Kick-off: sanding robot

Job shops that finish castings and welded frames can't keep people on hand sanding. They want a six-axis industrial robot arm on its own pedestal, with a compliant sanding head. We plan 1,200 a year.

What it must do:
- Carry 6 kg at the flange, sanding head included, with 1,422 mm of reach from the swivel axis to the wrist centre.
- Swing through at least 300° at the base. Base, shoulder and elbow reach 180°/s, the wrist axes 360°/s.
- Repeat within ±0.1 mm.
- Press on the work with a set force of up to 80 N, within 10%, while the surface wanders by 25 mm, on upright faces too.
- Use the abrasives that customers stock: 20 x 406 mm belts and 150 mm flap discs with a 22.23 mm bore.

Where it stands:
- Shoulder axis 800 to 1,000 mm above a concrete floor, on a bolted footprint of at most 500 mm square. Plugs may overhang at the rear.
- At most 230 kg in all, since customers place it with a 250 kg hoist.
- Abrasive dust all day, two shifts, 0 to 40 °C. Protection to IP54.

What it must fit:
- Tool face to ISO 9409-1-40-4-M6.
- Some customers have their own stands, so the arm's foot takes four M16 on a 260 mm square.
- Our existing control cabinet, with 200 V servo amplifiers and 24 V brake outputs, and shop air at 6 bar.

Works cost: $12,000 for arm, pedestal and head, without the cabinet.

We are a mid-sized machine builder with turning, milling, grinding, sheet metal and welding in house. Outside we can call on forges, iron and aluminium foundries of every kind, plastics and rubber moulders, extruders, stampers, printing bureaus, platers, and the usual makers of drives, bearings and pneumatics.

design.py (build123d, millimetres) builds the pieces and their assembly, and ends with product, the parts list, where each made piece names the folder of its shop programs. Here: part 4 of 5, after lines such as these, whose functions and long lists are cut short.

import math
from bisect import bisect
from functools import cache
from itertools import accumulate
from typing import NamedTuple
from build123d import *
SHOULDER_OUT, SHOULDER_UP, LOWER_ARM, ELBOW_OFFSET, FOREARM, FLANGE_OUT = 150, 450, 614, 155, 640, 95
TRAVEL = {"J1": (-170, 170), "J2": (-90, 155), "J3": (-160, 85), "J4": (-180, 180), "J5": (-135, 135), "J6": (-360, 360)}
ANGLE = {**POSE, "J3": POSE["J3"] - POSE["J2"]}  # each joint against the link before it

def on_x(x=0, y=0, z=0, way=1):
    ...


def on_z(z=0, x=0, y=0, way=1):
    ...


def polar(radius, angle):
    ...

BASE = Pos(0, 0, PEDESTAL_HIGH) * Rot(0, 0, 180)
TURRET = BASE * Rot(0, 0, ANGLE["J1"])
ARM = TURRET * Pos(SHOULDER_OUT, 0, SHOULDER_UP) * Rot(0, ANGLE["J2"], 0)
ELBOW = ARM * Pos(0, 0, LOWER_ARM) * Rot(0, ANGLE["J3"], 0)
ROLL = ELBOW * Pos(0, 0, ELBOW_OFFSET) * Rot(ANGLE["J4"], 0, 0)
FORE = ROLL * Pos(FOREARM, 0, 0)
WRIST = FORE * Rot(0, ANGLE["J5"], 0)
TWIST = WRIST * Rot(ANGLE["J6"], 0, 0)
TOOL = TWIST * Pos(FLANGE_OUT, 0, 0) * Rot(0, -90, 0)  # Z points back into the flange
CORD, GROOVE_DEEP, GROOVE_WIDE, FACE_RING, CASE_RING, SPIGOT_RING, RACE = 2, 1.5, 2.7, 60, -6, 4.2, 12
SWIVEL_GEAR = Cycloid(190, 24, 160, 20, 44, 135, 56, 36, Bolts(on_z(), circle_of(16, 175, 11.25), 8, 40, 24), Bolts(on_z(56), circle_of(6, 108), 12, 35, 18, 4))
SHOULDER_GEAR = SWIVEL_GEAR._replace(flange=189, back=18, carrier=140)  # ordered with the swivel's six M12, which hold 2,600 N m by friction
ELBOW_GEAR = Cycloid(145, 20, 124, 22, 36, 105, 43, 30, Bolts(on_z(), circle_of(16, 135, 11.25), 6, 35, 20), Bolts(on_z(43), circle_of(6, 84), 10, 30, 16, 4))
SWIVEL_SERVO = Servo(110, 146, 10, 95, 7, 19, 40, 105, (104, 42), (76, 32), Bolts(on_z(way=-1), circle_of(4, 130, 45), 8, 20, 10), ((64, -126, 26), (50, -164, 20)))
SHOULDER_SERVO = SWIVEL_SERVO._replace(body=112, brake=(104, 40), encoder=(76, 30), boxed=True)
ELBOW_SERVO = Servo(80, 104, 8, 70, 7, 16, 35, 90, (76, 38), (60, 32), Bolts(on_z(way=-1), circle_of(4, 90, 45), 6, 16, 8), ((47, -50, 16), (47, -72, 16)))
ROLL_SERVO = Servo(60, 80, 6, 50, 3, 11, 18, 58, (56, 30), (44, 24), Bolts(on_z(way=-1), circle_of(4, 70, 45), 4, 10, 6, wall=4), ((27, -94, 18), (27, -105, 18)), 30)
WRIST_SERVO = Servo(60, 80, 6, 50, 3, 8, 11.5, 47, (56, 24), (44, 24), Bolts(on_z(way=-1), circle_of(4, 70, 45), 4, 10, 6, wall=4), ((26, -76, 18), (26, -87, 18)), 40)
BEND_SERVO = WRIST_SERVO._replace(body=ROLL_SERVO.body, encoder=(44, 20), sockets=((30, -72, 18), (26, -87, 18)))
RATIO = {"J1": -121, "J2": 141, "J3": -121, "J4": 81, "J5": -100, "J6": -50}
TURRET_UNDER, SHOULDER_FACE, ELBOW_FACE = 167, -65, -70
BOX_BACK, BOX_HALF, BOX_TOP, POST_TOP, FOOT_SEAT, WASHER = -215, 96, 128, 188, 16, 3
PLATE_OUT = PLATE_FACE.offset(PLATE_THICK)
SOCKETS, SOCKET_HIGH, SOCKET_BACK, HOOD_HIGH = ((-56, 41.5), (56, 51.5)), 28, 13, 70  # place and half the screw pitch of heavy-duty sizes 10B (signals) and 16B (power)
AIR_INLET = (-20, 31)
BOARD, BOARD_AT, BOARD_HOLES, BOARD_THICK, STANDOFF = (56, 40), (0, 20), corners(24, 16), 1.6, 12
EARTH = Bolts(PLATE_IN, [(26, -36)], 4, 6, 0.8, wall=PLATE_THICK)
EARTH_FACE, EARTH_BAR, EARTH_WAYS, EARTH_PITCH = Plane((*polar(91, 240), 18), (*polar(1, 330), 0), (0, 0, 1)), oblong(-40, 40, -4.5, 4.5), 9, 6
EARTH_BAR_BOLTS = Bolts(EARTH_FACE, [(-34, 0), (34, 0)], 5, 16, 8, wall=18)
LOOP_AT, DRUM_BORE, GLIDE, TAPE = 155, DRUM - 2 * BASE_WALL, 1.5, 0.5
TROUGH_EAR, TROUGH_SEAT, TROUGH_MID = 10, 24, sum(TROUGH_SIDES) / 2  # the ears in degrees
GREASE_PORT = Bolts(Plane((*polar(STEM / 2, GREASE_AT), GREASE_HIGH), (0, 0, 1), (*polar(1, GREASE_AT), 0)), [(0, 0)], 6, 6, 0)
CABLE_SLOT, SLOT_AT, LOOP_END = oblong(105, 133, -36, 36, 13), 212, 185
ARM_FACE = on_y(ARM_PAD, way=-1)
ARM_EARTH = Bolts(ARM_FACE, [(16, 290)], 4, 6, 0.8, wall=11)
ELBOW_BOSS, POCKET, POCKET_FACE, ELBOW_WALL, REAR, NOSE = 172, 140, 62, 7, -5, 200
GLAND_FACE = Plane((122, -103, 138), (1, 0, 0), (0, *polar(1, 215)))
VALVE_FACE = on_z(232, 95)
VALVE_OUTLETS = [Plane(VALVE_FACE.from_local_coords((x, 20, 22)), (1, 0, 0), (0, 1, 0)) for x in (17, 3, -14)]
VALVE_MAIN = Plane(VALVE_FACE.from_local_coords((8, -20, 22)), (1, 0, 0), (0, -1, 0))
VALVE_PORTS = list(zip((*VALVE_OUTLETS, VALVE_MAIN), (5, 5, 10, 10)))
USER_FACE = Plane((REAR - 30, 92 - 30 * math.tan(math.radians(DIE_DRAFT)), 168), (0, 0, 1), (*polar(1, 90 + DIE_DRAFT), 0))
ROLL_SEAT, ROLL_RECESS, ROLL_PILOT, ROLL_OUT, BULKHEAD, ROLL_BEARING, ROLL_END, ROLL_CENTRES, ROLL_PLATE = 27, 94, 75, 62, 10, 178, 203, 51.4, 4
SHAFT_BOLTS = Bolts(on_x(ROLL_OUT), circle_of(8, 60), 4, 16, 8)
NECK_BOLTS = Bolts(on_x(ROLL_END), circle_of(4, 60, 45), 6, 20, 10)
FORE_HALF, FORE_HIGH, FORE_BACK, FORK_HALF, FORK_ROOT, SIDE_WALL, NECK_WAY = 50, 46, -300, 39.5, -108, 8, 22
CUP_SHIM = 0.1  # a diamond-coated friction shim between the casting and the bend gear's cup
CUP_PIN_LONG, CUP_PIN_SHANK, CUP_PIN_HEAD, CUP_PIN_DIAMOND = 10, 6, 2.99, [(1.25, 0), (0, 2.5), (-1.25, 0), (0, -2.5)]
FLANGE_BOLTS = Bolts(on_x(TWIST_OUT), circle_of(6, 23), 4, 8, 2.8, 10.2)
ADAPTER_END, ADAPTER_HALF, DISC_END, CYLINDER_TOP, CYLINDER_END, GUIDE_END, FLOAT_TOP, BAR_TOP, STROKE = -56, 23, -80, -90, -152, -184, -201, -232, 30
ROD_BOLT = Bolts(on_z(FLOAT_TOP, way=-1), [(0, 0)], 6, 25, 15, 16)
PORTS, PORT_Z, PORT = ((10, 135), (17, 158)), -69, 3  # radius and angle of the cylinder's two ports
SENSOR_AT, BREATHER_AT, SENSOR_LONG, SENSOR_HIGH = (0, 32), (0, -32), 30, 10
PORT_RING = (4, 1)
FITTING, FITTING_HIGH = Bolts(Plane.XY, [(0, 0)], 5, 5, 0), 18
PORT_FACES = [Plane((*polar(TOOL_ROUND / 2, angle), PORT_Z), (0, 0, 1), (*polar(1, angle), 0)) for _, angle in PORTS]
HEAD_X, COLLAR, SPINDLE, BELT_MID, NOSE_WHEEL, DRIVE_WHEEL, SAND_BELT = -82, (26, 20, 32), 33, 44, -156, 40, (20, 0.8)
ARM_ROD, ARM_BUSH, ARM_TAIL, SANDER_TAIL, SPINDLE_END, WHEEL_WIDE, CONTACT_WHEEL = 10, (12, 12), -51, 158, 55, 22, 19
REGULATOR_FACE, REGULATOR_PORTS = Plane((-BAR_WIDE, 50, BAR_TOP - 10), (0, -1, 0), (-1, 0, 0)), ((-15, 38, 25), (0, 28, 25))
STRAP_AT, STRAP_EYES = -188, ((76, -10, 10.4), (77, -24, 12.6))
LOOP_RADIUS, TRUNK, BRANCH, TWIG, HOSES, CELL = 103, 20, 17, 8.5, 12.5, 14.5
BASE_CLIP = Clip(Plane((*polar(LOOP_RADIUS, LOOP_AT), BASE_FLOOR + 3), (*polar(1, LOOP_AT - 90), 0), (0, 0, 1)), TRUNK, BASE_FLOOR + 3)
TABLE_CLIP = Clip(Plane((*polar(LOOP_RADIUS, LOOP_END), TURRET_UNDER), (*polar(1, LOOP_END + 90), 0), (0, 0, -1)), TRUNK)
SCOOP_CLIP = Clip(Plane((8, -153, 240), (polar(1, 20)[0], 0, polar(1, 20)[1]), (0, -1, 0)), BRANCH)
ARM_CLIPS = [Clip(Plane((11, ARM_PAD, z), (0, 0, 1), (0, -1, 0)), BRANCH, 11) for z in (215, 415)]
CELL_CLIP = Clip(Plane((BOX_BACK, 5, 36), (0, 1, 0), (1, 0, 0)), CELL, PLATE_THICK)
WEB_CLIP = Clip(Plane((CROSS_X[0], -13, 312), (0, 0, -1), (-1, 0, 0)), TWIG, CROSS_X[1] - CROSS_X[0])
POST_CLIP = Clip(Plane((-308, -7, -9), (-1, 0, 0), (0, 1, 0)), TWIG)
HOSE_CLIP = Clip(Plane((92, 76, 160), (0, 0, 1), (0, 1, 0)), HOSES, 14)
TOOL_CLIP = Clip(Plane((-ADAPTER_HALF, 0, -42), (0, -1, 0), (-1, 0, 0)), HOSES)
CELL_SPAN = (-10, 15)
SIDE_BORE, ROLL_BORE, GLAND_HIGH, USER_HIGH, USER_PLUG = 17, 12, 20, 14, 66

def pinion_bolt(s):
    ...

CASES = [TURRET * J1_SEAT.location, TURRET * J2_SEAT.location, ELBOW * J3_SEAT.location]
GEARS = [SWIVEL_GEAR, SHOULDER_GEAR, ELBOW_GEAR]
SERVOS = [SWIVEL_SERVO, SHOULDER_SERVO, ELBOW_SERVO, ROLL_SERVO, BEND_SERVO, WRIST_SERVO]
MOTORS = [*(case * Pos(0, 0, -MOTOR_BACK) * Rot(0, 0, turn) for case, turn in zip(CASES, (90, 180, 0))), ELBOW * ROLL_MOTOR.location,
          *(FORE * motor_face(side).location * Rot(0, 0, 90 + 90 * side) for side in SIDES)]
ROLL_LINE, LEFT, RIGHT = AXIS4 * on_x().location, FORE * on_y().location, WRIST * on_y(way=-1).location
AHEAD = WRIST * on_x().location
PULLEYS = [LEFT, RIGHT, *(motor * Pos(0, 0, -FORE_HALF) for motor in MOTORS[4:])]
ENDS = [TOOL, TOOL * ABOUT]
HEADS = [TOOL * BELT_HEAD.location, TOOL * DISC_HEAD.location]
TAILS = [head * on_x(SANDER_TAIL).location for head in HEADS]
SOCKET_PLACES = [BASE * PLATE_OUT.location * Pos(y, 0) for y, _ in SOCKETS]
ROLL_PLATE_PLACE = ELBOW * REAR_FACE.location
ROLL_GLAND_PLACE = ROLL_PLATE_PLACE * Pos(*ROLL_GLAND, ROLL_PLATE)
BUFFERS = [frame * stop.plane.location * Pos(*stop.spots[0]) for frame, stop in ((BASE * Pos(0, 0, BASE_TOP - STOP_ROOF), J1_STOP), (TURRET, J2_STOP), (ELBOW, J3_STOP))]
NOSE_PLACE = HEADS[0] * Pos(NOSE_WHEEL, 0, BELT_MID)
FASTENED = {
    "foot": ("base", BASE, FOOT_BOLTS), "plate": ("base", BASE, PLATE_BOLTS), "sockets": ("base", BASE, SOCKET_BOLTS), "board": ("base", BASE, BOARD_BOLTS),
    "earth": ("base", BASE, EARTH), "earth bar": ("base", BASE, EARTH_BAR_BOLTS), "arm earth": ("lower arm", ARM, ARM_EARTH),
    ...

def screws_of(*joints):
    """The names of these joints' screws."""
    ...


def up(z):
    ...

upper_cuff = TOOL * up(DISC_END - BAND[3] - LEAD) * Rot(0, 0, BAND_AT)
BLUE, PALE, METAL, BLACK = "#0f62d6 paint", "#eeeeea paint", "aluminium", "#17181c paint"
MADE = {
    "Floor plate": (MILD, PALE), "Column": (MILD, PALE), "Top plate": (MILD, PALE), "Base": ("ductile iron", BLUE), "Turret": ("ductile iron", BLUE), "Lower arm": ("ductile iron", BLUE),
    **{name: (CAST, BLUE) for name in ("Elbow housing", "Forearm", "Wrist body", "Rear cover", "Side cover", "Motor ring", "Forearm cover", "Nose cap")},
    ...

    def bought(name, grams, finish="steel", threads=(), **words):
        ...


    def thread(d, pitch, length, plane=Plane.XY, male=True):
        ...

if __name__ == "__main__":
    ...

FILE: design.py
    def motor(prefix, name, holds, s, grams, top=6000):
        name = f"AC servo motor {name} 200 V, 3000 rpm rated and {top} at most, with 24 V brake of {holds} N m and absolute encoder"
        name += ", shaft oil-sealed" * (s.frame > 60)  # these stand in their reducers' grease
        return {f"{prefix} stator": bought(name, grams[0], BLACK), f"{prefix} rotor": bought(name, grams[1], threads=[] if s is ROLL_SERVO else pinion_bolt(s).threads()),
                f"{prefix} brake": bought(name, grams[2], BLACK), f"{prefix} encoder": bought(name, grams[3], "black plastic")}

    def reducer(prefix, name, g, grams):
        return {f"{prefix} gear case": bought(name, grams[0]), f"{prefix} gear bearing": bought(name, grams[1]),
                f"{prefix} gear carrier": bought(name, grams[2], threads=g.carrier_bolts.threads()), f"{prefix} gear pinion": bought(name, grams[3])}

    ROLL_GEAR, BEND_GEAR, TWIST_GEAR = "hollow strain wave reducer SHG-20-80-2UH", "strain wave reducer set CSG-17-100-2A", "strain wave reducer CSG-14-50-2UH"
    RAM, AIR_MOTOR = "low-friction air cylinder 25 x 30", "right-angle air motor 300 W, 6 bar, 10000 rpm"
    WORM_CLAMP = "worm-drive band clamp 100 x 9"
    GEARED, WHEEL = "right-angle air motor 300 W, 6 bar, with planetary stage, 3300 rpm", "crowned rubber-faced contact wheel 19 x 22 on two sealed bearings, 25000 rpm"
    pieces = {
        **{name: {"folder": name.lower().replace(" ", "_"), "material": material, "finish": finish} for name, (material, finish) in MADE.items()},
        **{f"Screw M{b.size}x{b.length}": {"bought": f"ISO4762 M{b.size}x{b.length}", "finish": "blackened steel"} for _, _, b in FASTENED.values()},
        **motor("Swivel", "1.3 kW", 8, SWIVEL_SERVO, (3700, 1300, 1200, 300)), **motor("Shoulder", "1.5 kW", 8, SHOULDER_SERVO, (4000, 1450, 1200, 300)),
        **motor("Elbow", "750 W", 2.4, ELBOW_SERVO, (1750, 700, 600, 150)),
        **motor("Roll", "200 W", 1.3, ROLL_SERVO, (720, 250, 330, 50), 7000), **motor("Bend", "200 W flat", 0.6, BEND_SERVO, (720, 240, 230, 40), 7000),
        **motor("Wrist", "150 W flat", 0.6, WRIST_SERVO, (570, 180, 230, 40)),
        **reducer("Swivel", "cycloidal reducer RV-40E-121", SWIVEL_GEAR, (3500, 300, 5200, 230)), **reducer("Shoulder", "cycloidal reducer, size 80, 141:1, 784 N m, carrier tapped to order 6 x M12 on 108", SHOULDER_GEAR, (3200, 300, 5500, 230)),
        **reducer("Elbow", "cycloidal reducer RV-20E-121", ELBOW_GEAR, (1500, 210, 2780, 180)),
        "Roll flexspline": bought(ROLL_GEAR, 560), "Roll circular spline": bought(ROLL_GEAR, 550, threads=SHAFT_BOLTS.threads()), "Roll wave generator": bought(ROLL_GEAR, 270),
        "Bend circular spline": bought(BEND_GEAR, 60), "Bend flexspline": bought(BEND_GEAR, 30), "Bend wave generator": bought(BEND_GEAR, 60),
        "Twist circular spline": bought(TWIST_GEAR, 390), "Twist flexspline": bought(TWIST_GEAR, 80, threads=FLANGE_BOLTS.threads()), "Twist wave generator": bought(TWIST_GEAR, 50),
        **{f"Pilot bearing {side}": {"bought": "BEARING 685"} for side in ("inner", "outer")},
        **{f"{name} {side}": bought(f"sealed ball bearing {size}", grams)
           for name, size, *rings in (("Roll bearing", "6814-2RS C3", 38, 96), ("Cheek bearing", "6810-2RS C3", 16, 36), ("Shaft bearing", "688-2RS C3", 1.3, 2.7))
           for side, grams in zip(("inner", "outer"), rings)},
        **{f"{name} {place} ring": {"bought": f"ORING {unit.pilot - 2 * GROOVE_DEEP:g}x{CORD}"}
           for name, *units in zip(("Swivel", "Shoulder", "Elbow"), GEARS, SERVOS) for place, unit in zip(("case", "spigot"), units)},
        "Carrier ring": {"bought": f"ORING {FACE_RING}x{CORD}"}, "Port ring": {"bought": "ORING {}x{}".format(*PORT_RING)},
        **{name: bought(kind, grams, "black rubber", material="rubber NBR") for name, kind, grams in (
            ("Roll seal", "shaft lip seal 70x90x10", 30), ("Flange seal", "shaft lip seal 50x62x5", 8), ("Motor seal", "V-ring seal 75 A", 9),
            ("Sleeve seal", "shaft lip seal 65x75x7 with dust lip", 11), ("Trunnion seal", "shaft lip seal 55x65x5", 7), ("Zeroing plug", "rubber blanking plug with head for a 4 mm hole", 0.3))},
        **{name: bought(f"toothed belt S3M-{length}, 6 wide", 5, "black rubber", material="rubber CR") for name, length in (("Roll belt", 216), ("Bend belt", 396), ("Twist belt", 600))},
        **{name: {"bought": size} for name, size in (
            ("Neck pin", "ISO2338 5x16"), ("Tool pin", "ISO2338 6x12"), ("Axle nut", "ISO10511 M4"), ("Foot washer", "ISO7089 M16"), ("Standoff", f"STANDOFF M3x{STANDOFF}"),
            ("Grease plug", "ISO4026 M6x8"), ("Small grease plug", "ISO7380 M3x5"), ("Tracking screw", "ISO4026 M4x12"), ("Pulley set screw", "ISO4026 M3x6"), ("Arm pin", "ISO2338 5x28"), ("End screw", "ISO7380 M3x6"), ("Disc nut", "ISO4032 M8"))},
        "Key": bought("parallel key DIN 6885 A 2x2x6", 0.2), "End washer": bought("shaft end washer 3.2 x 10 x 1", 0.6),
        "Mitre gear": bought("ground mitre gear, module 1.5, 15 teeth, bore 8 with keyway, case-hardened, lapped in pairs", 13),
        "Mitre shim": bought("shim washer 8 x 10.5, 0.2 to 1", 0.1), "Cheek shim": bought("shim washer 50 x 54, 0.2 to 1", 1.2),
        "Cup shim": bought(f"diamond-coated friction shim 10.4 x 28, {CUP_SHIM} thick, with holes for six M5 and two 3 mm pins", 0.3),
        "Pilot shim": bought("shim washer 8.5 x 10.8, 0.2 to 1", 0.1), "Blanking plug": bought("rubber blanking plug for an 8 mm hole", 0.4, "#0f62d6 rubber", material="rubber NBR"),
        "Grease nipple": bought("grease nipple M6", 4, "zinc steel", thread(6, 1, 6)), "Grease pipe": bought("grease nipple M6 on a 75 mm extension", 30, "zinc steel", thread(6, 1, 6)),
        "Buffer": bought("urethane buffer sleeve 20 x 30 x 22", 10, "black plastic"), "Breather": bought("sintered breather plug M12 x 1", 5, "brass", thread(12, 1, 8)),
        "Wheel tyre": bought("crowned rubber tyre for a belt sander's drive wheel, 34 x 40 x 22", 8, "black rubber", material="rubber NBR"), "Disc washer": bought("wide washer 8.4 x 35 x 2", 14, "zinc steel"),
        "Socket": bought("heavy-duty panel socket 10B with locking clip, 42 pins, 250 V 10 A, coded", 160, "grey paint"), "Hood": bought("heavy-duty hood plug 10B, 42 pins", 210, "grey paint"),
        "Power socket": bought("heavy-duty modular panel socket 16B with locking clip, 500 V, 6 pins of 40 A, 28 of 10 A and a leading earth contact", 240, "grey paint"),
        "Power hood": bought("heavy-duty modular hood plug 16B, 500 V, 6 pins of 40 A, 28 of 10 A and earth", 290, "grey paint"),
        "Earth bar": bought("earth terminal bar, 9 ways", 40, "brass"), "Rim seal": bought("oiled felt strip 5 x 6, 940 long", 10, "dark grey felt", material="felt"),
        "Glide tape": bought("self-adhesive polyester glide tape 0.5 x 25, 345 long", 6, "white plastic", material="PET"),
        "Foot pin": bought("round locating pin 12 g6 x 30, hardened", 26), "Diamond pin": bought("diamond locating pin 12 g6 x 30, hardened", 22),
        "Cup pin": bought(f"diamond locating pin 3 x {CUP_PIN_LONG}, shank s6, head {CUP_PIN_HEAD}, hardened", 0.5), "Stop pin": bought("hardened dowel pin 20 x 50, 60 HRC", 122),
        "User socket": bought("panel socket M12, 8 pins, M16 thread", 18, "nickel", thread(16, 1.5, 8) + thread(12, 1, 7, on_z(USER_HIGH), False)),
        "User plug": bought("cable plug M12, 8 pins", 25, "black plastic", thread(12, 1, 7)),
        "Battery": bought("lithium battery 3.6 V ER14250 with lead", 10, "#6a3fa0 plastic"),
        **{name: bought(f"rubber-lined cable clip DIN 3016, {bore:g} mm", 12, "zinc steel") for name, bore in (("Battery clip", CELL), ("Trunk clip", TRUNK), ("Arm clip", BRANCH), ("Small clip", TWIG), ("Hose clip", HOSES))},
        **{name: bought(f"split cable gland M{d}, insert {bore:g}", 18, "black plastic", thread(d, 1.5, long))
           for name, d, bore, long in (("Side gland", 25, SIDE_BORE, 8), ("Roll gland", 25, ROLL_BORE, 8), ("Tube gland", 20, TWIG, 6))},
        "Air inlet": bought("push-in bulkhead fitting 8 mm, M16 x 1", 30, "brass", thread(16, 1, 8)),
        "Small fitting": bought("push-in fitting M5, 4 mm", 7, "nickel", thread(5, 0.8, 5)),
        **{name: bought(f"push-in fitting M10 x 1, {size} mm", grams, "brass", thread(10, 1, 7)) for name, size, grams in (("Large fitting", 10, 18), ("Medium fitting", 8, 14))},
        "Valve block": bought("valve block 24 V: two solenoid valves, proportional regulators for push (0 to 2 bar) and lift (0 to 6 bar), sensor input", 390, "#d8d6c8 paint",
                              [t for p, d in VALVE_PORTS for t in thread(d, 0.8 if d == 5 else 1, 8, Plane(VALVE_FACE.location.inverse() * p.location), False)]),
        "Strap": bought("hose strap with two loops", 10, "white plastic", material="PA6", flexible=True),
        "Stroke sensor": bought("optical distance sensor M12, 50 to 200 mm, 24 V", 22, "nickel", thread(12, 1, SENSOR_LONG)),
        "Cylinder": bought(RAM, 170, METAL), "Piston": bought(RAM, 80, threads=ROD_BOLT.threads()), "Ball bush": bought("linear ball bush LM12UU", 42),
        "Arm bush": bought("PTFE-lined wrapped bush ISO 3547, 10 x 12 x 12", 3),
        "Regulator": bought("miniature air regulator with bracket, 8 mm push-in ports", 70, "#e4e2da plastic"),
        "Band clamp": bought("band clamp 100 x 9", 14, "blackened steel", flexible=True),
        "Worm band": bought(WORM_CLAMP, 10, "blackened steel", flexible=True), "Worm housing": bought(WORM_CLAMP, 4, "blackened steel"),
        "Air motor": bought(AIR_MOTOR, 330, "#2d5d96 paint", thread(10, 1, 10, on_x(SANDER_TAIL), False)), "Angle head": bought(AIR_MOTOR, 150, "#6b6b7a paint"),
        "Spindle": bought(AIR_MOTOR, 70, threads=thread(8, 1.25, SPINDLE_END - SPINDLE, on_z(SPINDLE_END))),
        "Geared air motor": bought(GEARED, 370, "#2d5d96 paint", thread(10, 1, 10, on_x(SANDER_TAIL), False)), "Geared angle head": bought(GEARED, 150, "#6b6b7a paint"),
        "Geared spindle": bought(GEARED, 70, threads=thread(8, 1.25, SPINDLE_END - SPINDLE, on_z(SPINDLE_END))),
        "Nose wheel inner": bought(WHEEL, 7), "Nose wheel outer": bought(WHEEL, 10, "black plastic"),
        "Sanding belt": bought("abrasive belt 20 x 406, P80", 8, "#7a3440 fabric", material="fabric"), "Sanding disc": bought("flap disc 150 x 22.23, P60, 10200 rpm", 135, "#3c464e plastic"),
    }

    def copies(piece, *numbers):
        return [f"{piece}-{n}" for n in numbers]

    def firsts(*names):
        return [f"{name}-1" for name in names]

    def P(frame, *point):
        return [round(c, 3) for c in (frame * Pos(*point)).position]

    def V(frame, *way):
        return [round(c, 6) for c in ((frame * Pos(*way)).position - frame.position).normalized()]

    STOPS = ["Stop bar-1", *copies("Stop pin", 1, 2)]
    UNITS = ["Swivel", "Shoulder", "Elbow", "Roll", "Bend", "Wrist"]

    def of(k, *parts):
        """The copies of these parts at joint k + 1."""
        return [f"{UNITS[k]} {part}-1" for part in parts]

    def fixed(k):
        return of(k, "stator", "brake", "encoder")

    def case(k):
        return [*of(k, "gear case"), *copies(f"{UNITS[k]} gear bearing", 1, 2)]

    def seated(k):
        return [*fixed(k), *case(k), *of(k, "case ring", "spigot ring"), f"Grease plug-{k + 1}"]

    bodies = {
        "base": ["Base-1"],
        "turret": ["Turret-1", *seated(0), *seated(1), "Trunk clip-2", "Arm clip-1", "Small clip-1", "Apron-1", "Stop pin-1", "Buffer-2"],
        "lower arm": [*firsts("Lower arm", "Arm cover", "Elbow gear carrier"), "Shoulder gear carrier-1", *copies("Grease nipple", 1, 2), *(c for piece in ("Carrier ring", "Arm clip") for c in copies(piece, 2, 3))],
        "elbow": [*firsts("Elbow housing", "Motor ring", "Motor seal", "Side cover", "Side gland", "Rear cover", "User socket", "User plug", "Valve block", "Roll flexspline", "Roll bearing outer", "Roll seal",
                          "Roll belt", "Roll plate", "Gland plate", "Tube gland", "Roll gland", "Hose clip"), *seated(2), *fixed(3), "Stop pin-2", "Buffer-3", *copies("Small fitting", 1, 2), "Large fitting-1", "Medium fitting-1"],
        "forearm": [*firsts("Forearm", "Roll circular spline", "Roll shaft", "Cable tube", "Roll bearing inner", "Neck pin", "Bend belt", "Twist belt", "Bend sleeve", "Bend cap",
                            "Bend circular spline", "Retainer", "Cheek bearing inner", "Shaft bearing outer", "Strap", "Cheek shim", "Small grease plug", "Trunnion seal", "Zeroing plug"),
                    *copies("Blanking plug", *range(1, 9)), "Cheek bearing outer-2", "Small clip-2", *fixed(4), *fixed(5),
                    *(c for piece in ("Gasket", "Forearm cover", "Motor plate") for c in copies(piece, 1, 2))],
        "wrist": [*firsts("Wrist body", "Bend flexspline", "Cheek bearing outer", "Pilot bearing outer", "Trunnion", "Cartridge", "Twist circular spline", "Nose cap", "Flange seal", "Sleeve seal"),
                  "Cup clamp-1", "Cup shim-1", "Pilot shim-1", *copies("Cup pin", 1, 2), *copies("Grease plug", 4, 5, 7), "Cheek bearing inner-2", *copies("Shaft bearing outer", 2, 3, 4, 5)],
        "flange": [*firsts("Tool flange", "Twist flexspline", "Tool pin", "Adapter", "Tool disc", "Stroke sensor", "Breather", "Cylinder", "Guide block", "Bellows", "Worm band", "Worm housing"),
                   "Grease plug-6", *copies("Ball bush", 1, 2, 3, 4), *copies("Port ring", 1, 2), *copies("Small fitting", 3, 4), "Hose clip-2"],

        "head": [*firsts("Float plate", "Piston", "Cross bar", "Regulator", "Arm holder", "Contact arm", "Tension spring", "Arm pin", "Sanding belt",
                         "Nose fork", "Tracking screw", "Axle nut", "Nose wheel inner", "Air motor", "Angle head", "Geared air motor", "Geared angle head"), "Band clamp-1", "Large fitting-2", "Medium fitting-2",
                 *(c for piece in ("Guide rod", "Hanger", "Saddle", "Clamp cap", "Arm bush") for c in copies(piece, 1, 2))],
        **{f"J{k + 1} rotor": of(k, "rotor", "gear pinion") for k in range(3)},
        "J4 input": firsts("Roll wave generator", "Roll pulley", "Pulley set screw"),
        "J4 rotor": [*firsts("Roll rotor", "Roll motor pulley"), "Pulley set screw-2"],
        "J5 input": [*firsts("Bend shaft", "Bend wave generator", "Wrist pulley", "Pulley washer", "End screw", "Shaft bearing inner", "Pilot bearing inner"), *copies("Key", 1, 2)],
        "J5 rotor": ["Bend rotor-1", "Bend motor pulley-1", "Pulley washer-3", "End screw-3"],
        "J6 input": ["Mitre shaft-2", "Twist wave generator-1", "End washer-1", "End screw-5", "Key-4", "Key-6", "Mitre gear-2", "Mitre shim-2", "Short spacer-1", *copies("Shaft bearing inner", 4, 5)],
        "J6 cross shaft": ["Mitre shaft-1", "Wrist pulley-2", "Pulley washer-2", "End screw-2", "Key-3", "Key-5", "Mitre gear-1", "Mitre shim-1", "Long spacer-1", *copies("Shaft bearing inner", 2, 3)],
        "J6 rotor": ["Wrist rotor-1", "Wrist pulley-3", "Pulley washer-4", "End screw-4"],
        "belt drive": firsts("Spindle", "Drive wheel", "Wheel tyre"),
        "nose wheel": ["Nose wheel outer-1"],
        "disc drive": firsts("Geared spindle", "Disc hub", "Sanding disc", "Disc washer", "Disc nut"),
    }
    for joint, (body, _, _) in FASTENED.items():
        bodies[body] += screws_of(joint)

    def hinge(name, on, frame, way=(0, 0, 1), moves=None):
        travel = {"range": [end - ANGLE[name] for end in TRAVEL[name]]} if name in TRAVEL else {}
        return {"name": name, "type": "hinge", "on": on, "moves": moves or name, "at": P(frame), "axis": V(frame, *way), **travel}

    X, Y, Z = (1, 0, 0), (0, 1, 0), (0, 0, 1)
    joints = [
        hinge("J1", "base", TURRET * up(TURRET_UNDER), Z, "turret"), hinge("J2", "turret", ARM, Y, "lower arm"), hinge("J3", "lower arm", ELBOW, Y, "elbow"),
        hinge("J4", "elbow", ROLL * Pos(NOSE, 0), X, "forearm"), hinge("J5", "forearm", FORE, Y, "wrist"), hinge("J6", "wrist", TWIST * Pos(FLANGE_OUT, 0), X, "flange"),
        {"name": "float", "type": "slide", "on": "flange", "moves": "head", "at": P(TOOL, 0, 0, GUIDE_END), "axis": V(TOOL, 0, 0, -1), "range": [-STROKE / 2, STROKE / 2]},
        hinge("J1 rotor", "turret", MOTORS[0], (0, 0, -1)), hinge("J2 rotor", "turret", MOTORS[1], (0, 0, -1)), hinge("J3 rotor", "elbow", MOTORS[2], (0, 0, -1)),
        hinge("J4 input", "elbow", ROLL_LINE * up(ROLL_SEAT)), hinge("J4 rotor", "elbow", MOTORS[3]), hinge("J5 input", "forearm", LEFT * up(FORE_HALF)), hinge("J5 rotor", "forearm", MOTORS[4]),
        hinge("J6 input", "wrist", AHEAD * up(30)), hinge("J6 cross shaft", "wrist", RIGHT * up(30)), hinge("J6 rotor", "forearm", MOTORS[5]),
        hinge("belt drive", "head", HEADS[0]), hinge("nose wheel", "head", NOSE_PLACE), hinge("disc drive", "head", HEADS[1]),
    ]
    couples = [
        *({"follows": f"J{k + 1} rotor", "drive": f"J{k + 1}", "ratio": RATIO[f"J{k + 1}"], "between": of(k, "gear pinion", "gear carrier"), "unit": True} for k in range(3)),
        *({"follows": f"{joint} input", "drive": joint, "ratio": RATIO[joint], "between": firsts(f"{name} wave generator", f"{name} {output}"), "unit": True}
          for joint, name, output in (("J4", "Roll", "circular spline"), ("J5", "Bend", "flexspline"), ("J6", "Twist", "flexspline"))),
        {"follows": "J4 rotor", "drive": "J4 input", "between": firsts("Roll motor pulley", "Roll pulley"), "belt": "Roll belt-1"},
        {"follows": "J5 rotor", "drive": "J5 input", "between": firsts("Bend motor pulley", "Wrist pulley"), "belt": "Bend belt-1"},
        {"follows": "J6 cross shaft", "drive": "J6 input", "ratio": -1, "between": copies("Mitre gear", 1, 2)},
        {"follows": "J6 rotor", "drive": "J6 cross shaft", "between": copies("Wrist pulley", 3, 2), "belt": "Twist belt-1"},
        {"follows": "nose wheel", "drive": "belt drive", "between": firsts("Nose wheel outer", "Wheel tyre"), "belt": "Sanding belt-1"},
    ]
    # Rated and peak N m: motor x ratio x efficiency, or the limit of the gear or the amplifier where that is lower; degrees a second
    RATINGS = [(395, 1029, 220), (538, 1076, 200), (167, 412, 220), (51, 74, 360), (51, 70, 360), (7, 23, 610)]
    drives = [
        *({"joint": f"J{k + 1}", "by": of(k, "stator", "rotor"), "rated": rated, "peak": peak, "speed": speed, "brake": True, **({"with": "J5"} if k == 5 else {})}
          for k, (rated, peak, speed) in enumerate(RATINGS)),
        # The lift side balances the head, or holds it against its stop at 5 to 6 bar. The push side's regulator ends at 2 bar: 98 N on the work.
        {"joint": "float", "by": firsts("Cylinder", "Piston"), "rated": 185, "peak": 225, "speed": 100},
        # The sanders run one at a time, at the 5 bar that the hoses leave
        {"joint": "belt drive", "by": firsts("Air motor", "Spindle"), "rated": 0.47, "peak": 0.85, "speed": 60000},
        {"joint": "disc drive", "by": firsts("Geared air motor", "Geared spindle"), "rated": 1.35, "peak": 2.4, "speed": 20000},
    ]
    joins = [
        ["Column-1", "Floor plate-1", "weld"], ["Column-1", "Top plate-1", "weld"],  # MIG fillets all round
        *([a, b, "press"] for a, b in (
            *((post, "Connector plate-1") for post in copies("Standoff", 1, 2, 3, 4)),
            *((part, "Roll shaft-1") for part in firsts("Cable tube", "Neck pin")), *((part, "Elbow housing-1") for part in firsts("Roll bearing outer", "Roll seal")),
            ("Cheek bearing outer-1", "Wrist body-1"), ("Cheek bearing outer-2", "Forearm-1"), ("Motor seal-1", "Elbow brake-1"), *((pin, "Wrist body-1") for pin in copies("Cup pin", 1, 2)),
            *((plug, "Forearm-1") for plug in copies("Blanking plug", *range(1, 9))), *((rod, "Float plate-1") for rod in copies("Guide rod", 1, 2)),
            *zip(copies("Shaft bearing outer", 1, 2, 3, 4, 5), firsts("Bend cap", "Trunnion", "Trunnion", "Cartridge", "Cartridge")),
            ("Flange seal-1", "Nose cap-1"), ("Tool pin-1", "Adapter-1"), ("Arm pin-1", "Contact arm-1"), *((bush, "Arm holder-1") for bush in copies("Arm bush", 1, 2)),
            ("Sleeve seal-1", "Wrist body-1"), ("Trunnion seal-1", "Forearm-1"), ("Zeroing plug-1", "Forearm-1"))),
        *([a, b, "clamp"] for a, b in (("Battery clip-1", "Battery-1"), ("Clamp cap-1", "Air motor-1"), ("Clamp cap-2", "Geared air motor-1"), ("Arm holder-1", "Angle head-1"),
                                      ("Worm band-1", "Bellows-1"), ("Band clamp-1", "Bellows-1"), ("Socket-1", "Hood-1"), ("Power socket-1", "Power hood-1"))),
        *([STOPS[n - 1], other, "glue"] for n, link in enumerate(firsts("Base", "Turret", "Elbow housing"), 1) for other in (link, f"Buffer-{n}")),
        *([pin, "Top plate-1", "glue"] for pin in firsts("Foot pin", "Diamond pin")), *([bush, "Guide block-1", "glue"] for bush in copies("Ball bush", 1, 2, 3, 4)),
        *([part, "Base-1", "glue"] for part in firsts("Rim seal", "Shelf glide", "Glide tape")),
        ["Apron-1", "Turret-1", "glue"], ["Wheel tyre-1", "Drive wheel-1", "glue"], ["Strap-1", "Forearm-1", "tie"],
    ]
    # Pressed dowels are m6 in H7 and drawn at their nominal size
    # Every screw has thread locker, plugs and fittings thread sealant, covers without a gasket liquid gasket, and the earth screw a toothed washer; none is listed

    # ---- Order of assembly
    def put(names, frame, way=Z, travel=80):
        return {"put": [names] if isinstance(names, str) else list(names), "from": V(frame, *way), "travel": travel}

    def bolt(*names):
        return [put(screws_of(name), FASTENED[name][1] * FASTENED[name][2].plane.location, Z, FASTENED[name][2].length + FASTENED[name][2].sink + 10) for name in names]

    def slip(names, frame, *moves):
        return {"put": names, "path": [[round(b - a, 3) for a, b in zip(P(frame), P(frame, *move))] for move in moves]}

    def bolt_aside(name, names=None):
        """Screws that come in from the side, above their holes."""
        _, frame, b = FASTENED[name]
        return [slip([copy], frame * b.plane.location, (0, 0, b.length + 4), Vector(*spot).normalized() * 150) for copy, spot in zip(names or screws_of(name), b.spots)]

    def group(name, *steps):
        return {"group": name, "steps": [{"put": steps[0] if isinstance(steps[0], list) else [steps[0]]}, *steps[1:]]}

    def wound(*names):  # endless belts are slipped over their wheels, and band clamps are closed round the cuff
        return [{"put": [name], "in_place": "wound"} for name in names]

    def pair(name, n=1):
        return [f"{name} inner-{n}", f"{name} outer-{n}"]

    def whole(k):
        return [*fixed(k), *of(k, "rotor")]

    DOWN = (0, 0, -1)

    def gear_in(k):
        return [group(f"J{k + 1} gear", [*case(k), *of(k, "gear carrier")], put(of(k, "case ring"), CASES[k], DOWN, 30), put(f"Carrier ring-{k + 1}", CASES[k])),
                put(f"@J{k + 1} gear", CASES[k]), *bolt(f"J{k + 1} case")]

    def motor_in(k):
        return [put(f"Grease plug-{k + 1}", CASES[k], DOWN, 20),
                group(f"J{k + 1} motor", whole(k), put(of(k, "spigot ring"), MOTORS[k]), put(of(k, "gear pinion"), MOTORS[k]), *bolt(f"J{k + 1} pinion")),
                put(f"@J{k + 1} motor", MOTORS[k], DOWN, 200) if k else slip(["@J1 motor"], TURRET, (0, 0, 72), (-28, 10, 0), (0, 0, 320)), *bolt(f"J{k + 1} motor")]

    def stop_in(n):
        return [put(STOPS[n - 1], BUFFERS[n - 1], Z, 40 if n > 1 else POST_TOP), put(f"Buffer-{n}", BUFFERS[n - 1], Z, 40)]

    def pulley_on(n, *belts):
        toothed = [*copies("Wrist pulley", 1, 2), "Bend motor pulley-1", "Wrist pulley-3"][n - 1]
        pulley, *washer = (put(name, PULLEYS[n - 1], Z, 30) for name in (toothed, f"Pulley washer-{n}", f"End screw-{n}"))
        return [pulley, *wound(*belts), *washer]

    def wrist_motor_in(n):
        return [group(f"J{n + 4} motor", whole(n + 3), put(f"Motor plate-{n}", MOTORS[n + 3]), *bolt(f"J{n + 4} motor"), *pulley_on(n + 2)),
                put(f"@J{n + 4} motor", MOTORS[n + 3], Z, 120), *bolt(f"motor plate {n}")]

    def mitre_unit(name, n, housing, spacer):
        frame = (RIGHT, AHEAD)[n - 1]
        return group(name, f"Mitre shaft-{n}", put(f"Key-{n + 4}", frame, X, 20), put(f"Mitre gear-{n}", frame), put(f"Mitre shim-{n}", frame),
                     group(f"{name} bearings", housing, put(pair("Shaft bearing", 2 * n), frame, DOWN), put(spacer, frame), put(pair("Shaft bearing", 2 * n + 1), frame)),
                     put(f"@{name} bearings", frame), put(f"Key-{n + 2}", frame, X, 40))

    def sander_on(n, unit, union):
        end = ENDS[n - 1]
        return [group(f"end {n}", f"Hanger-{n}", put(f"Saddle-{n}", end, (0, -1, 0)), *bolt(f"saddle {n}"),
                      put(unit, end, (0, -1, 0)), put(f"Clamp cap-{n}", end, (0, -1, 0)), *bolt(f"clamp {n}"),
                      put(union, HEADS[n - 1], X, 20)),
                put(f"@end {n}", TOOL, DOWN), *bolt(f"hanger {n}")]

    order = [
        {"put": ["Floor plate-1"]}, put("Column-1", BASE), put("Top plate-1", BASE), put(firsts("Foot pin", "Diamond pin"), BASE),
        # The harness is clipped under the turret, and into the open base while the turret hangs over it on its loop
        group("turret", "Turret-1", *gear_in(0), put("Apron-1", TURRET, DOWN), put("Trunk clip-2", TURRET, DOWN), *bolt("table clip")),
        group("swivel", "Base-1", *stop_in(1), put(firsts("Shelf glide", "Glide tape"), BASE),
              put(firsts("Earth bar", "Rim seal"), BASE, Z, 200), *bolt("earth bar"), put("Trunk clip-1", BASE, Z, 200), *bolt("base clip"), put("Loop trough-1", BASE, Z, 200), *bolt("trough"),
              put("@turret", BASE, Z, 120), *bolt("J1 carrier")),
        put("@swivel", BASE), *bolt_aside("foot", copies("Foot washer", 1, 2, 3, 4)), *bolt_aside("foot"),
        put("Grease pipe-1", BASE * GREASE_PORT.plane.location, Z, 100), put("Small clip-1", TURRET, (-1, 0, 0), 30), *bolt("web clip"), *motor_in(0), *gear_in(1), *motor_in(1), *stop_in(2),
        put("Lower arm-1", CASES[1]), *bolt("J2 carrier"),
        group("elbow", "Elbow housing-1", *gear_in(2), *motor_in(2), *stop_in(3)),
        put("@elbow", ELBOW, Y), *bolt("J3 carrier"), put(copies("Grease nipple", 1, 2), CASES[2]),
        group("roll", firsts("Roll flexspline", "Roll circular spline", "Roll wave generator"),
              group("roll shaft", "Roll shaft-1", put("Cable tube-1", ROLL_LINE, DOWN)), put("@roll shaft", ROLL_LINE), *bolt_aside("roll shaft"), put("Neck pin-1", ROLL_LINE),
              put("Roll pulley-1", ROLL_LINE, DOWN), put("Pulley set screw-1", ROLL_LINE, X, 40)),
        put("@roll", ROLL_LINE, DOWN, 240), *bolt("roll gear"), put(pair("Roll bearing"), ROLL_LINE), put("Roll seal-1", ROLL_LINE),
        group("J4 motor", whole(3), put("Roll plate-1", ROLL_LINE), *bolt("J4 motor"), put("Roll motor pulley-1", ROLL_LINE), put("Pulley set screw-2", ROLL_LINE, X, 20)),
        put("@J4 motor", ROLL_LINE, DOWN), *wound("Roll belt-1"), *bolt("roll plate"), put("Gland plate-1", ROLL_LINE, DOWN), *bolt("gland plate"),
        put("Forearm-1", ROLL_LINE), *bolt_aside("neck"), put(copies("Blanking plug", 1, 2, 3, 4), FORE, X, 170),
        *(slip([f"Blanking plug-{n}"], ROLL_LINE, (0, 0, -14), Vector(*spot).normalized() * 80) for n, spot in enumerate(NECK_BOLTS.spots, 5)),
        put("Small clip-2", LEFT), *bolt("post clip"),
        group("wrist", "Wrist body-1", put(copies("Cup pin", 1, 2), LEFT), put(pair("Cheek bearing"), LEFT), put("Sleeve seal-1", LEFT),
              put("Grease plug-4", WRIST, Z, 20), put(copies("Grease plug", 5, 7), WRIST, DOWN, 20),
              mitre_unit("twist shaft", 2, "Cartridge-1", "Short spacer-1"), put("@twist shaft", AHEAD), *bolt("cartridge"),
              put(firsts("Twist circular spline", "Twist flexspline", "Twist wave generator"), AHEAD), *bolt("twist gear"),
              put("End washer-1", AHEAD), put("End screw-5", AHEAD), put("Tool flange-1", AHEAD), *bolt("flange"), put("Grease plug-6", AHEAD), put("Nose cap-1", AHEAD), *bolt("nose cap", "cap vent"), put("Flange seal-1", AHEAD)),
        put("Trunnion seal-1", RIGHT), put("@wrist", FORE, X, 130), put("Cup shim-1", LEFT), put("Bend flexspline-1", LEFT), put("Cup clamp-1", LEFT), put("Pilot shim-1", LEFT), put(pair("Pilot bearing"), LEFT), *bolt("cup"),
        put("Cheek shim-1", LEFT), put("Bend sleeve-1", LEFT), *bolt("sleeve"), put("Bend circular spline-1", LEFT),
        group("bend shaft", "Bend shaft-1", put("Key-1", LEFT, X, 20), put("Bend wave generator-1", LEFT),
              put(pair("Shaft bearing"), LEFT), put("Bend cap-1", LEFT), put("Key-2", LEFT, X, 40)),
        put("@bend shaft", LEFT), *bolt("spline"), put("Small grease plug-1", LEFT),
        mitre_unit("cross shaft", 1, "Trunnion-1", "Long spacer-1"),
        put("@cross shaft", RIGHT), *bolt("trunnion"), put(pair("Cheek bearing", 2), RIGHT), put("Retainer-1", RIGHT), *bolt("retainer"), put("Zeroing plug-1", RIGHT),
        *wrist_motor_in(1), *wrist_motor_in(2), *pulley_on(1, "Bend belt-1"), *pulley_on(2, "Twist belt-1"),
        put(copies("Arm clip", 1, 2, 3), CASES[1], Z, 30), *bolt("scoop clip", "arm clip 1", "arm clip 2", "arm earth"),
        # The plugs pass the bare holes of side cover and gland plate; then the split glands close round the bundle
        put("Side cover-1", CASES[2], Z, 50), *bolt("side cover"), put("Side gland-1", ELBOW * GLAND_FACE.location, Z, 12), put(firsts("Roll gland", "Tube gland"), ROLL_LINE, DOWN, 12),
        group("connectors", "Connector plate-1", put(copies("Standoff", 1, 2, 3, 4), SOCKET_PLACES[0]), put(firsts("Socket", "Power socket", "Air inlet"), SOCKET_PLACES[0]), *bolt("sockets", "earth"),
              put("Battery board-1", BASE, X), *bolt("board"), group("battery", "Battery-1", put("Battery clip-1", BASE, Y)), put("@battery", BASE, X), *bolt("cell clip")),
        put("@connectors", SOCKET_PLACES[0]), *bolt("plate"),
        group("valves", "Valve block-1", put([*copies("Small fitting", 1, 2), "Medium fitting-1"], ELBOW, Y), put("Large fitting-1", CASES[2])), put("@valves", ELBOW), *bolt("valves"),
        group("rear cover", "Rear cover-1", put("User socket-1", ELBOW * USER_FACE.location)), put("@rear cover", ROLL_LINE, DOWN, 150), *bolt("rear cover"),
        put("Motor seal-1", ELBOW, Y), put(firsts("Motor ring", "Hose clip"), ELBOW, Y), *bolt("motor ring", "hose clip", "spare pad", "flange spares"), put("Arm cover-1", CASES[1]), *bolt("arm cover"),
        *(step for n, side in ((1, LEFT), (2, RIGHT)) for step in (put(f"Gasket-{n}", side), put(f"Forearm cover-{n}", side), *bolt(f"lid {n}"))),
        group("adapter", "Adapter-1", put("Tool pin-1", TOOL), put("Hose clip-2", TOOL, (-1, 0, 0)), *bolt("tool clip")), put("@adapter", TOOL, DOWN), *bolt("tool"),
        group("head", "Cross bar-1", put("Regulator-1", TOOL, (-1, 0, 0)), *bolt("regulator"),
              *sander_on(1, firsts("Air motor", "Angle head", "Spindle"), "Large fitting-2"), *sander_on(2, firsts("Geared air motor", "Geared angle head", "Geared spindle"), "Medium fitting-2"),
              group("holder", "Arm holder-1", *(put(bush, HEADS[0], (-1, 0, 0)) for bush in copies("Arm bush", 1, 2))),
              put("@holder", HEADS[0]), *bolt("pinch"), put("Drive wheel-1", HEADS[0]), put("Wheel tyre-1", HEADS[0]), put("Tension spring-1", HEADS[0], (-1, 0, 0), 100),
              group("contact arm", "Nose fork-1", put(pair("Nose wheel"), HEADS[0], (-1, 0, 0)), *bolt("axle"), put("Axle nut-1", HEADS[0], DOWN),
                    put("Contact arm-1", HEADS[0], X), put("Tracking screw-1", HEADS[0])),
              put("@contact arm", HEADS[0], (-1, 0, 0)), put("Arm pin-1", HEADS[0]), *wound("Sanding belt-1"),
              *(put(name, HEADS[1]) for name in firsts("Disc hub", "Sanding disc", "Disc washer", "Disc nut"))),
        group("tool", "Tool disc-1", put(firsts("Stroke sensor", "Breather"), TOOL), *(put(f"Small fitting-{n}", TOOL * face.location) for n, face in zip((3, 4), PORT_FACES)),
              put(copies("Port ring", 1, 2), TOOL, DOWN), put(firsts("Cylinder", "Piston"), TOOL, DOWN),
              group("guide", "Guide block-1", put(copies("Ball bush", 1, 2), TOOL), put(copies("Ball bush", 3, 4), TOOL, DOWN)), put("@guide", TOOL, DOWN, 120), *bolt("cylinder"),
              put("Bellows-1", TOOL, DOWN, 150), group("float", "Float plate-1", put(copies("Guide rod", 1, 2), TOOL)), put("@float", TOOL, DOWN, 140), *bolt("rod"),
              *wound("Band clamp-1", "Worm band-1"), put("Worm housing-1", upper_cuff, X, 20), put("@head", TOOL, DOWN), *bolt("bar")),
        put("@tool", TOOL, DOWN, 40), *bolt("disc"), {"put": ["Strap-1"], "in_place": "tied"},
        put("User plug-1", ELBOW * USER_FACE.location), put(firsts("Hood", "Power hood"), SOCKET_PLACES[0]),
    ]

    # ---- Wiring. The controller stands in a cabinet of its own, and its two cables end at the base's sockets.
    # Rails from the cabinet: 200 V three-phase from six servo amplifiers (J1 8 A, limited to 21 A peak; J2 9 and 18; J3 4.4 and 8; J4 1.6 and 2.3; J5 1.6 and 2.15; J6 1.4 and 2) on the power socket;
    # 24 V 3 A from six brake outputs, on the same socket; 5 V 1 A and six RS-485 inputs for the encoders, and 24 V 1 A with the tool's signals, on the signal socket.
    # Each rail is fused in the cabinet. 3.6 V from the battery board, behind a diode and a resistor, keeps the encoders' count. Air at 6 bar comes in at the base and feeds the valve block.
    # Earth comes in by the power socket's leading contact to the bar in the base, and from there to each motor, the lower arm and the connector plate; the motors' bare flanges earth
    # turret, elbow and forearm. J1 and J2 have the socket's 40 A pins. Each encoder's screen has a pin at every plug and is earthed in the cabinet.
    # The stop buttons on cabinet and pendant open two contactors in series: amplifiers, brake outputs and tool valves go dead, and the brakes close.
    def end(on, by, frame, at=(0, 0, 0), out=Z, **words):
        return {"on": on, "by": by, "at": P(frame, *at), "out": V(frame, *out), **words}

    def hold(frame, at=(0, 0, 0), along=X, **words):
        return {"at": P(frame, *at), "along": V(frame, *along), **words}

    def led(frame, *points):
        return [P(frame, *point) for point in points]

    def sleeved(*via):
        """In a closed, spark-proof sleeve of silicone on glass cloth."""
        return {"via": list(via), "cover": "sleeve"}

    def tied(*via):
        return {"via": list(via), "cover": "ties"}

    def hose(size, colour, start, finish):
        return {"kind": f"PU hose {size} {colour}", "d": int(size.split("x")[0]), "from": start, "to": finish}

    # For each motor: power plug, encoder plug, size of the phases, amps
    FEEDS = [("M23 6", "M17 7", "AWG14", 8), ("M23 6", "M17 7", "AWG14", 9),
             *(("Micro-Fit 2x3", "Micro-Fit 2x4", size, amps) for size, amps in (("AWG18", 4.4), ("AWG24", 1.6), ("AWG24", 1.6), ("AWG24", 1.4)))]  # latching, 600 V, 8.5 A
    ANGLED = {"m1": V(TURRET, 0, 0, -1), "e1": V(TURRET, 1, -1, 0), "m2": V(TURRET, 0, -1, -3), "e2": V(TURRET, 0, -1, -1)}
    TOOL_CORES = [("+24V", "brown", 0.6), ("0V", "blue", 0.6), ("BELT", "white", 0.1), ("DISC", "black", 0.1), ("PUSH", "grey", 0.02), ("LIFT", "violet", 0.02), ("STROKE", "pink", 0.02)]
    PHASES, ENCODER = (("U", "red"), ("V", "white"), ("W", "blue")), (("+5V", "red", 0.12), ("0V", "black", 0.12), ("DATA{}_A", "blue", 0.02), ("DATA{}_B", "white", 0.02), ("SCREEN{}", "screen", 0))

    def motor_ends(*axes):
        ends = {}
        for n in axes:
            s, frame = SERVOS[n - 1], MOTORS[n - 1] * Rot(0, 0, SERVOS[n - 1].facing)
            for name, plug, (out, z, _) in zip((f"m{n}", f"e{n}"), FEEDS[n - 1], s.sockets):
                part = "stator" if z > -s.body else "brake" if z > -s.body - s.brake[1] else "encoder"
                ends[name] = end(of(n - 1, part)[0], plug, frame, (out, 0, z), X, keyed=f"marked J{n}, and too short for another", after="Roll gland-1",
                                 **({"exit": ANGLED[name]} if name in ANGLED else {"row": V(frame, *Y)}))
        return ends

    def pins(name, count, first=1):
        return [f"{name}.{first + k}" for k in range(count)]

    # The 13 pins of an axis at each place: three phases, brake pair, earth; encoder supply, data pair, screen; battery pair
    def at_base(n):
        """The power socket's 40 A block, pins 1 to 6, has the phases of J1 and J2; the other phases follow, and the brakes from 19 on."""
        return [*pins("power", 3, 3 * n - 2), *pins("power", 2, 17 + 2 * n), f"bar.{n}", *pins("signal", 5, 5 * n - 4), *pins("board", 2, 2 * n - 1)]

    def at_elbow(n):
        return [*pins("feeds", 6, 6 * (n - 5) + 1), *pins("counts", 7, 7 * (n - 5) + 1)]

    def at_motor(n):
        """A six-pole M23 power plug has the phases on 1, 2 and 6, the brake on 4 and 5, and its leading earth contact in place 3."""
        return [*(f"m{n}.{pin}" for pin in ((1, 2, 6, 4, 5, 3) if FEEDS[n - 1][0] == "M23 6" else range(1, 7))), *pins(f"e{n}", 7)]

    def axis_leads(*axes):
        """Wires and encoder cables of (axis, start, finish). All single wires are thin-walled PTFE of type E, for 600 V."""
        wires, cables = [], []
        for n, start, finish in axes:
            (*_, size, amps), links = FEEDS[n - 1], list(zip(start(n), finish(n)))
            leads = [*((f"{phase}{n}", f"{size} flex PTFE 600 V {colour}", amps) for phase, colour in PHASES), (f"BRAKE{n}", "AWG24 flex PTFE orange", 0.4), (f"BRAKE{n}_0V", "AWG24 flex PTFE black", 0.4),
                     ("PE", f"{size} flex PTFE green-yellow", 0), ("VBAT", "AWG28 flex PTFE red", 0.001), ("GND", "AWG28 flex PTFE black", 0.001)]
            wires += [[net, *link, kind, load] for (net, kind, load), link in zip(leads, links[:6] + links[11:])]
            cores = [[pin.split(".") for pin in link] for link in links[6:11]]
            cables.append({"kind": "4x0.14 screened twisted pair robot cable", "d": 3.6, "from": cores[0][0][0], "to": cores[0][1][0],
                           "cores": [[net.format(n), a[1], b[1], colour, load] for (net, colour, load), (a, b) in zip(ENCODER, cores)]})
        return wires, cables

    def inline(way, other):
        """The plug pairs under the rear cover, at which the forearm's harness parts from the arm's."""
        return {name: {"by": plug, "body": "elbow", "at": P(ELBOW, -82, y, z), "out": V(ELBOW, way, 0, 0), "row": V(ELBOW, *Z), "mates": f"{other}.{name}", "after": "Roll gland-1"}
                for name, plug, y, z in (("feeds", "Micro-Fit 2x6", -6, 130), ("counts", "Micro-Fit 2x7", -2, ELBOW_OFFSET))}

    wires, cables = axis_leads(*((n, at_base, at_motor if n < 5 else at_elbow) for n in range(1, 7)))
    wires += [["PE", "bar.7", "frame.1", "AWG14 flex green-yellow"], ["PE", "bar.8", "earth.1", "AWG14 flex green-yellow"], ["PE", "bar.9", "arm.1", "AWG18 flex PTFE green-yellow"]]
    wrist_wires, wrist_cables = axis_leads(*((n, at_elbow, at_motor) for n in (5, 6)))

    def tool_cable(start, finish, first=0):
        return {"kind": "7x0.14 robot cable grey", "d": 4.4, "from": start, "to": finish,
                "cores": [[net, str(first + pin), str(pin), colour, load] for pin, (net, colour, load) in enumerate(TOOL_CORES, 1)]}

    def fitting(name, frame):
        return end(name, "fitting", frame, (0, 0, FITTING_HIGH))

    SIDE_GLAND, USER = ELBOW * GLAND_FACE.location, ELBOW * USER_FACE.location
    REGULATOR = TOOL * REGULATOR_FACE.location
    INLETS = (("signal", "heavy-duty 42", "Socket-1", "Hood-1"), ("power", "heavy-duty 34", "Power socket-1", "Power hood-1"))
    harnesses = [
        {"name": "Arm", "after": "Trunk clip-2",
         "ends": {**{name: end("Connector plate-1", plug, place, (0, 0, -SOCKET_BACK), DOWN, drawn=copy) for (name, plug, copy, _), place in zip(INLETS, SOCKET_PLACES)},
                  "frame": end("Power socket-1", "ferrule", SOCKET_PLACES[1], (0, -36, -SOCKET_BACK), DOWN),
                  "bar": end("Earth bar-1", "ferrule", BASE * EARTH_FACE.location, (0, 0, EARTH_BAR_BOLTS.grip), row=V(BASE * EARTH_FACE.location, *X), pitch=EARTH_PITCH),
                  "arm": end(screws_of("arm earth")[0], "ring M4", ARM * ARM_FACE.location, (*ARM_EARTH.spots[0], 0), (0, -1, 0), row=V(ARM, 0, -1, 0), after=screws_of("arm earth")[0]),
                  "board": {"board": "Battery board-1", "ref": "J3"},
                  "earth": end(screws_of("earth")[0], "ring M4", BASE * EARTH.plane.location, (*EARTH.spots[0], 0), Y, row=V(BASE, *X)),
                  "inlet": end("Air inlet-1", "fitting", BASE * PLATE_OUT.location, (*AIR_INLET, -8), DOWN), "valves": end("Valve block-1", "fitting", ELBOW * VALVE_FACE.location, out=DOWN),
                  "user": end("Rear cover-1", "M12 8", USER, (0, 0, -8), DOWN, drawn="User socket-1", fitted_in_place=True), **motor_ends(1, 2, 3, 4), **inline(-1, "Forearm")},
         "holds": {"box": hold(BASE, (-125, -5, 29), (0, 1, 0)), "floor": hold(BASE * BASE_CLIP.eye, by="Trunk clip-1"), "table": hold(TURRET * TABLE_CLIP.eye, by="Trunk clip-2"),
                   "scoop": hold(TURRET, (-78, -90, 218), (0.5, -0.45, 0.75)), "wall": hold(TURRET * SCOOP_CLIP.eye, by="Arm clip-1"),
                   **{name: hold(ARM * c.eye, by=f"Arm clip-{n}") for name, c, n in zip(("low", "high"), ARM_CLIPS, (2, 3))},
                   "side": hold(SIDE_GLAND, (0, 0, 6), Z, by="Side gland-1"), "barrel": hold(SIDE_GLAND, (0, 0, -45), Z), "plate": hold(ROLL_GLAND_PLACE, (0, 0, 6), Z, by="Roll gland-1"),
                   "rear": hold(ROLL_GLAND_PLACE, (0, 0, 42), Z), "web": hold(TURRET * WEB_CLIP.eye, by="Small clip-1")},
         "runs": [tied("signal", 215, *led(BASE, (-160, -58, 78), (-115, -68, 76), (-112, -58, 42)), "box"), tied("power", 250, *led(BASE, (-165, 48, 76), (-140, 0, 92), (-135, -45, 78), (-128, -40, 42)), "box"),
                  ["frame", 260, *led(BASE, (-165, 48, 104), (-135, 0, 108), (-125, -50, 92), (-122, -45, 48)), "box"], ["board", 190, *led(BASE, (-194, -16, 97), (-180, -32, 102), (-155, -50, 96), (-145, -55, 50)), "box"],
                  ["earth", 215, *led(BASE, (-190, 48, 22), (-158, 25, 42), (-153, -15, 50), (-145, -45, 45)), "box"], ["inlet", 200, *led(BASE, (-178, -38, 28), (-150, -76, 24), (-113, -57, 24)), "box"],
                  ["bar", 140, *led(BASE, (-60, -80, 62), (-100, -55, 52)), "box"], sleeved("box", 60, "floor"), ["low", 72, "arm"],
                  # The loop's sleeve is wide and greased, so that each wire bends on its own radius
                  sleeved("floor", 745, *led(BASE, *((*polar(TROUGH_MID, LOOP_AT - a), z) for a, z in ((35, 25), (70, 25), (107, 25), (128, 44), (137, 90), (128, 136), (107, 155), (70, 155), (35, 155), (0, 155)))), "table"),
                  sleeved("table", 118, *led(TURRET, (*polar(120, 198), 159), (*polar(119, SLOT_AT), 179)), "scoop"),
                  sleeved("scoop", 110, "m1"), sleeved("scoop", 205, *led(TURRET, (-25, -108, 320)), "e1"), sleeved("scoop", 240, *led(TURRET, (0, -95, 255), (52, -50, 265)), "web"),
                  sleeved("web", 212, *led(TURRET, (66, 10, 362), (50, 75, 372)), "m2"), sleeved("web", 228, *led(TURRET, (72, 10, 360), (68, 90, 385)), "e2"),
                  sleeved("scoop", 130, *led(TURRET, (-45, -145, 248)), "wall"),
                  sleeved("wall", 480, *led(TURRET, (130, -240, 308), (165, -250, 400), (190, -246, 540)), "low"), sleeved("low", 202, "high"),
                  sleeved("high", 440, *led(ARM, (-4, -250, 540), (45, -235, 650)), "side"), ["side", 51, "barrel"], ["barrel", 108, *led(ELBOW, (104, -22, 192)), "valves"],
                  *(sleeved("barrel", long, *led(ELBOW, (118, -44, 145), (108, -20, 90), (82, y, 35)), name) for name, y, long in (("m3", 18, 220), ("e3", 36, 230))),
                  tied("barrel", 255, *led(ELBOW, (122, 0, 192), (88, 48, 172), (32, 56, 148)), "plate"), ["plate", 36, "rear"],
                  ["rear", 135, *led(ELBOW, (-100, 35, 175)), "m4"], ["rear", 145, *led(ELBOW, (-112, 35, 175)), "e4"], ["rear", 165, *led(ELBOW, (-85, 45, 170), (-55, 30, 190)), "user"],
                  ["rear", 140, *led(ELBOW, (-95, 54, 134), (-118, 26, 130)), "feeds"], ["rear", 143, *led(ELBOW, (-98, 55, 148), (-120, 28, 153)), "counts"]],
         "wires": wires, "cables": [*cables, tool_cable("signal", "user", 30), hose("8x6", "black", "inlet", "valves")]},
        {"name": "Forearm", "after": "@J6 motor", "ends": {**inline(1, "Arm"), **motor_ends(5, 6)},
         "holds": {"fork": hold(ROLL_PLATE_PLACE, (0, 0, 34), Z), "tube": hold(ROLL_PLATE_PLACE, (0, 0, 16), Z, by="Tube gland-1"), "post": hold(FORE * POST_CLIP.eye, by="Small clip-2")},
         "runs": [["feeds", 50, "fork"], ["counts", 36, "fork"], ["fork", 18, "tube"], ["tube", 360, *led(ELBOW, *((x, 0, ELBOW_OFFSET) for x in (0, 100, 200, 290))), "post"],
                  *(["post", long, *led(FORE, (-290, 12, 20), (-255, y + 48, 31), (-215, 5, 30)), name] for name, y, long in (("m5", -33, 175), ("e5", -38, 215))),
                  *(["post", long, *led(FORE, (-290, 16, -16), (-255, y, -30), (-215, y, -15), (-202, y, 18)), name] for name, y, long in (("m6", 22, 195), ("e6", 32, 250)))],
         "wires": wrist_wires, "cables": wrist_cables},
        {"name": "Battery", "after": "@battery",
         "ends": {"cell": end("Battery-1", "lead", BASE * CELL_CLIP.eye, (CELL_SPAN[1], 0, 0), X), "board": {"board": "Battery board-1", "ref": "J1"}},
         "runs": [["cell", 50, "board"]], "wires": [["CELL1", "cell.1", "board.1", "AWG26 red", 0.001], ["GND", "cell.2", "board.2", "AWG26 black", 0.001]]},
        {"name": "Valves",
         "ends": {"plug": end("User socket-1", "M12 8", USER, (0, 0, USER_HIGH + USER_PLUG), drawn="User plug-1"), "block": end("Valve block-1", "M8 8", ELBOW * VALVE_FACE.location, (-24, 11, 26), (-1, 0, 0))},
         "runs": [["plug", 310, *led(ELBOW, (-35, 200, 205), (-30, 120, 255), (-10, 40, 262)), "block"]], "cables": [tool_cable("plug", "block")]},
        {"name": "Belt air",
         "ends": {"valve": fitting("Large fitting-1", ELBOW * VALVE_MAIN.location), "motor": fitting("Large fitting-2", TAILS[0])},
         "holds": {"strap": hold(FORE, (STRAP_AT, *STRAP_EYES[0][:2]), by="Strap-1")},
         "runs": [["valve", 680, *led(ELBOW, (130, -110, 300), (235, -135, 295), (262, -100, 190), (285, -30, 92), (355, 65, 92)), "strap"],
                  ["strap", 1000, *led(FORE, (-115, 78, 14), (-25, 82, 18), (9, 84, -59), (41, 90, -277), (171, 78, -273)), *led(TOOL, (170, -20, -230)), "motor"]],
         "cables": [hose("10x6.5", "blue", "valve", "motor")]},

        {"name": "Tool lines",
         "ends": {**{name: fitting(copy, ELBOW * p.location) for name, copy, p in zip(("push", "lift", "disc"), (*copies("Small fitting", 1, 2), "Medium fitting-1"), VALVE_OUTLETS)},
                  "input": end("Valve block-1", "M8 3", ELBOW * VALVE_FACE.location, (24, 11, 26), X), "regulator": end("Regulator-1", "fitting", REGULATOR, REGULATOR_PORTS[0], (-1, 0, 0)),
                  **{name: fitting(f"Small fitting-{n}", TOOL * p.location) for name, n, p in zip(("top", "bottom"), (3, 4), PORT_FACES)},
                  "sensor": end("Stroke sensor-1", "lead", TOOL, (*SENSOR_AT, ADAPTER_END + SENSOR_HIGH))},
         "holds": {"elbow": hold(ELBOW * HOSE_CLIP.eye, by="Hose clip-1"), "strap": hold(FORE, (STRAP_AT, *STRAP_EYES[1][:2]), by="Strap-1"), "tool": hold(TOOL * TOOL_CLIP.eye, by="Hose clip-2")},
         "runs": [["push", 120, "elbow"], ["lift", 120, "elbow"], ["disc", 125, "elbow"], ["input", 155, "elbow"],
                  tied("elbow", 930, *led(ELBOW, (85, 130, 40), (170, 110, -70), (300, 110, -190), (350, 100, -140), (300, 100, -10), (385, 92, 105)), "strap"),
                  tied("strap", 840, *led(FORE, (-130, 95, -60), (-150, 80, -200), (-100, 0, -300)), *led(TOOL, (-110, -80, -130), (-50, -70, -35)), "tool"),
                  ["tool", 400, *led(TOOL, (-60, 70, -25), (-105, 135, -90), (-95, 150, -180)), "regulator"],
                  *(["tool", long, *led(TOOL, (-35, 60, -28), (*polar(105, angle - 10), -50)), name] for name, (_, angle), long in zip(("top", "bottom"), PORTS, (155, 185))), ["tool", 105, *led(TOOL, (-22, 42, -18), (-4, 42, -14)), "sensor"]],
         "cables": [hose("4x2.5", "black", "push", "top"), hose("4x2.5", "black", "lift", "bottom"), hose("8x6", "black", "disc", "regulator"),
                    {"kind": "3x0.14 robot cable", "d": 3.4, "from": "input", "to": "sensor", "cores": [["+24V", "1", "1", "brown", 0.03], ["0V", "3", "2", "blue", 0.03], ["STROKE", "4", "3", "black", 0.02]]}]},  # a three-pole M8 plug, IEC 61076-2-104, has pins 1, 3 and 4
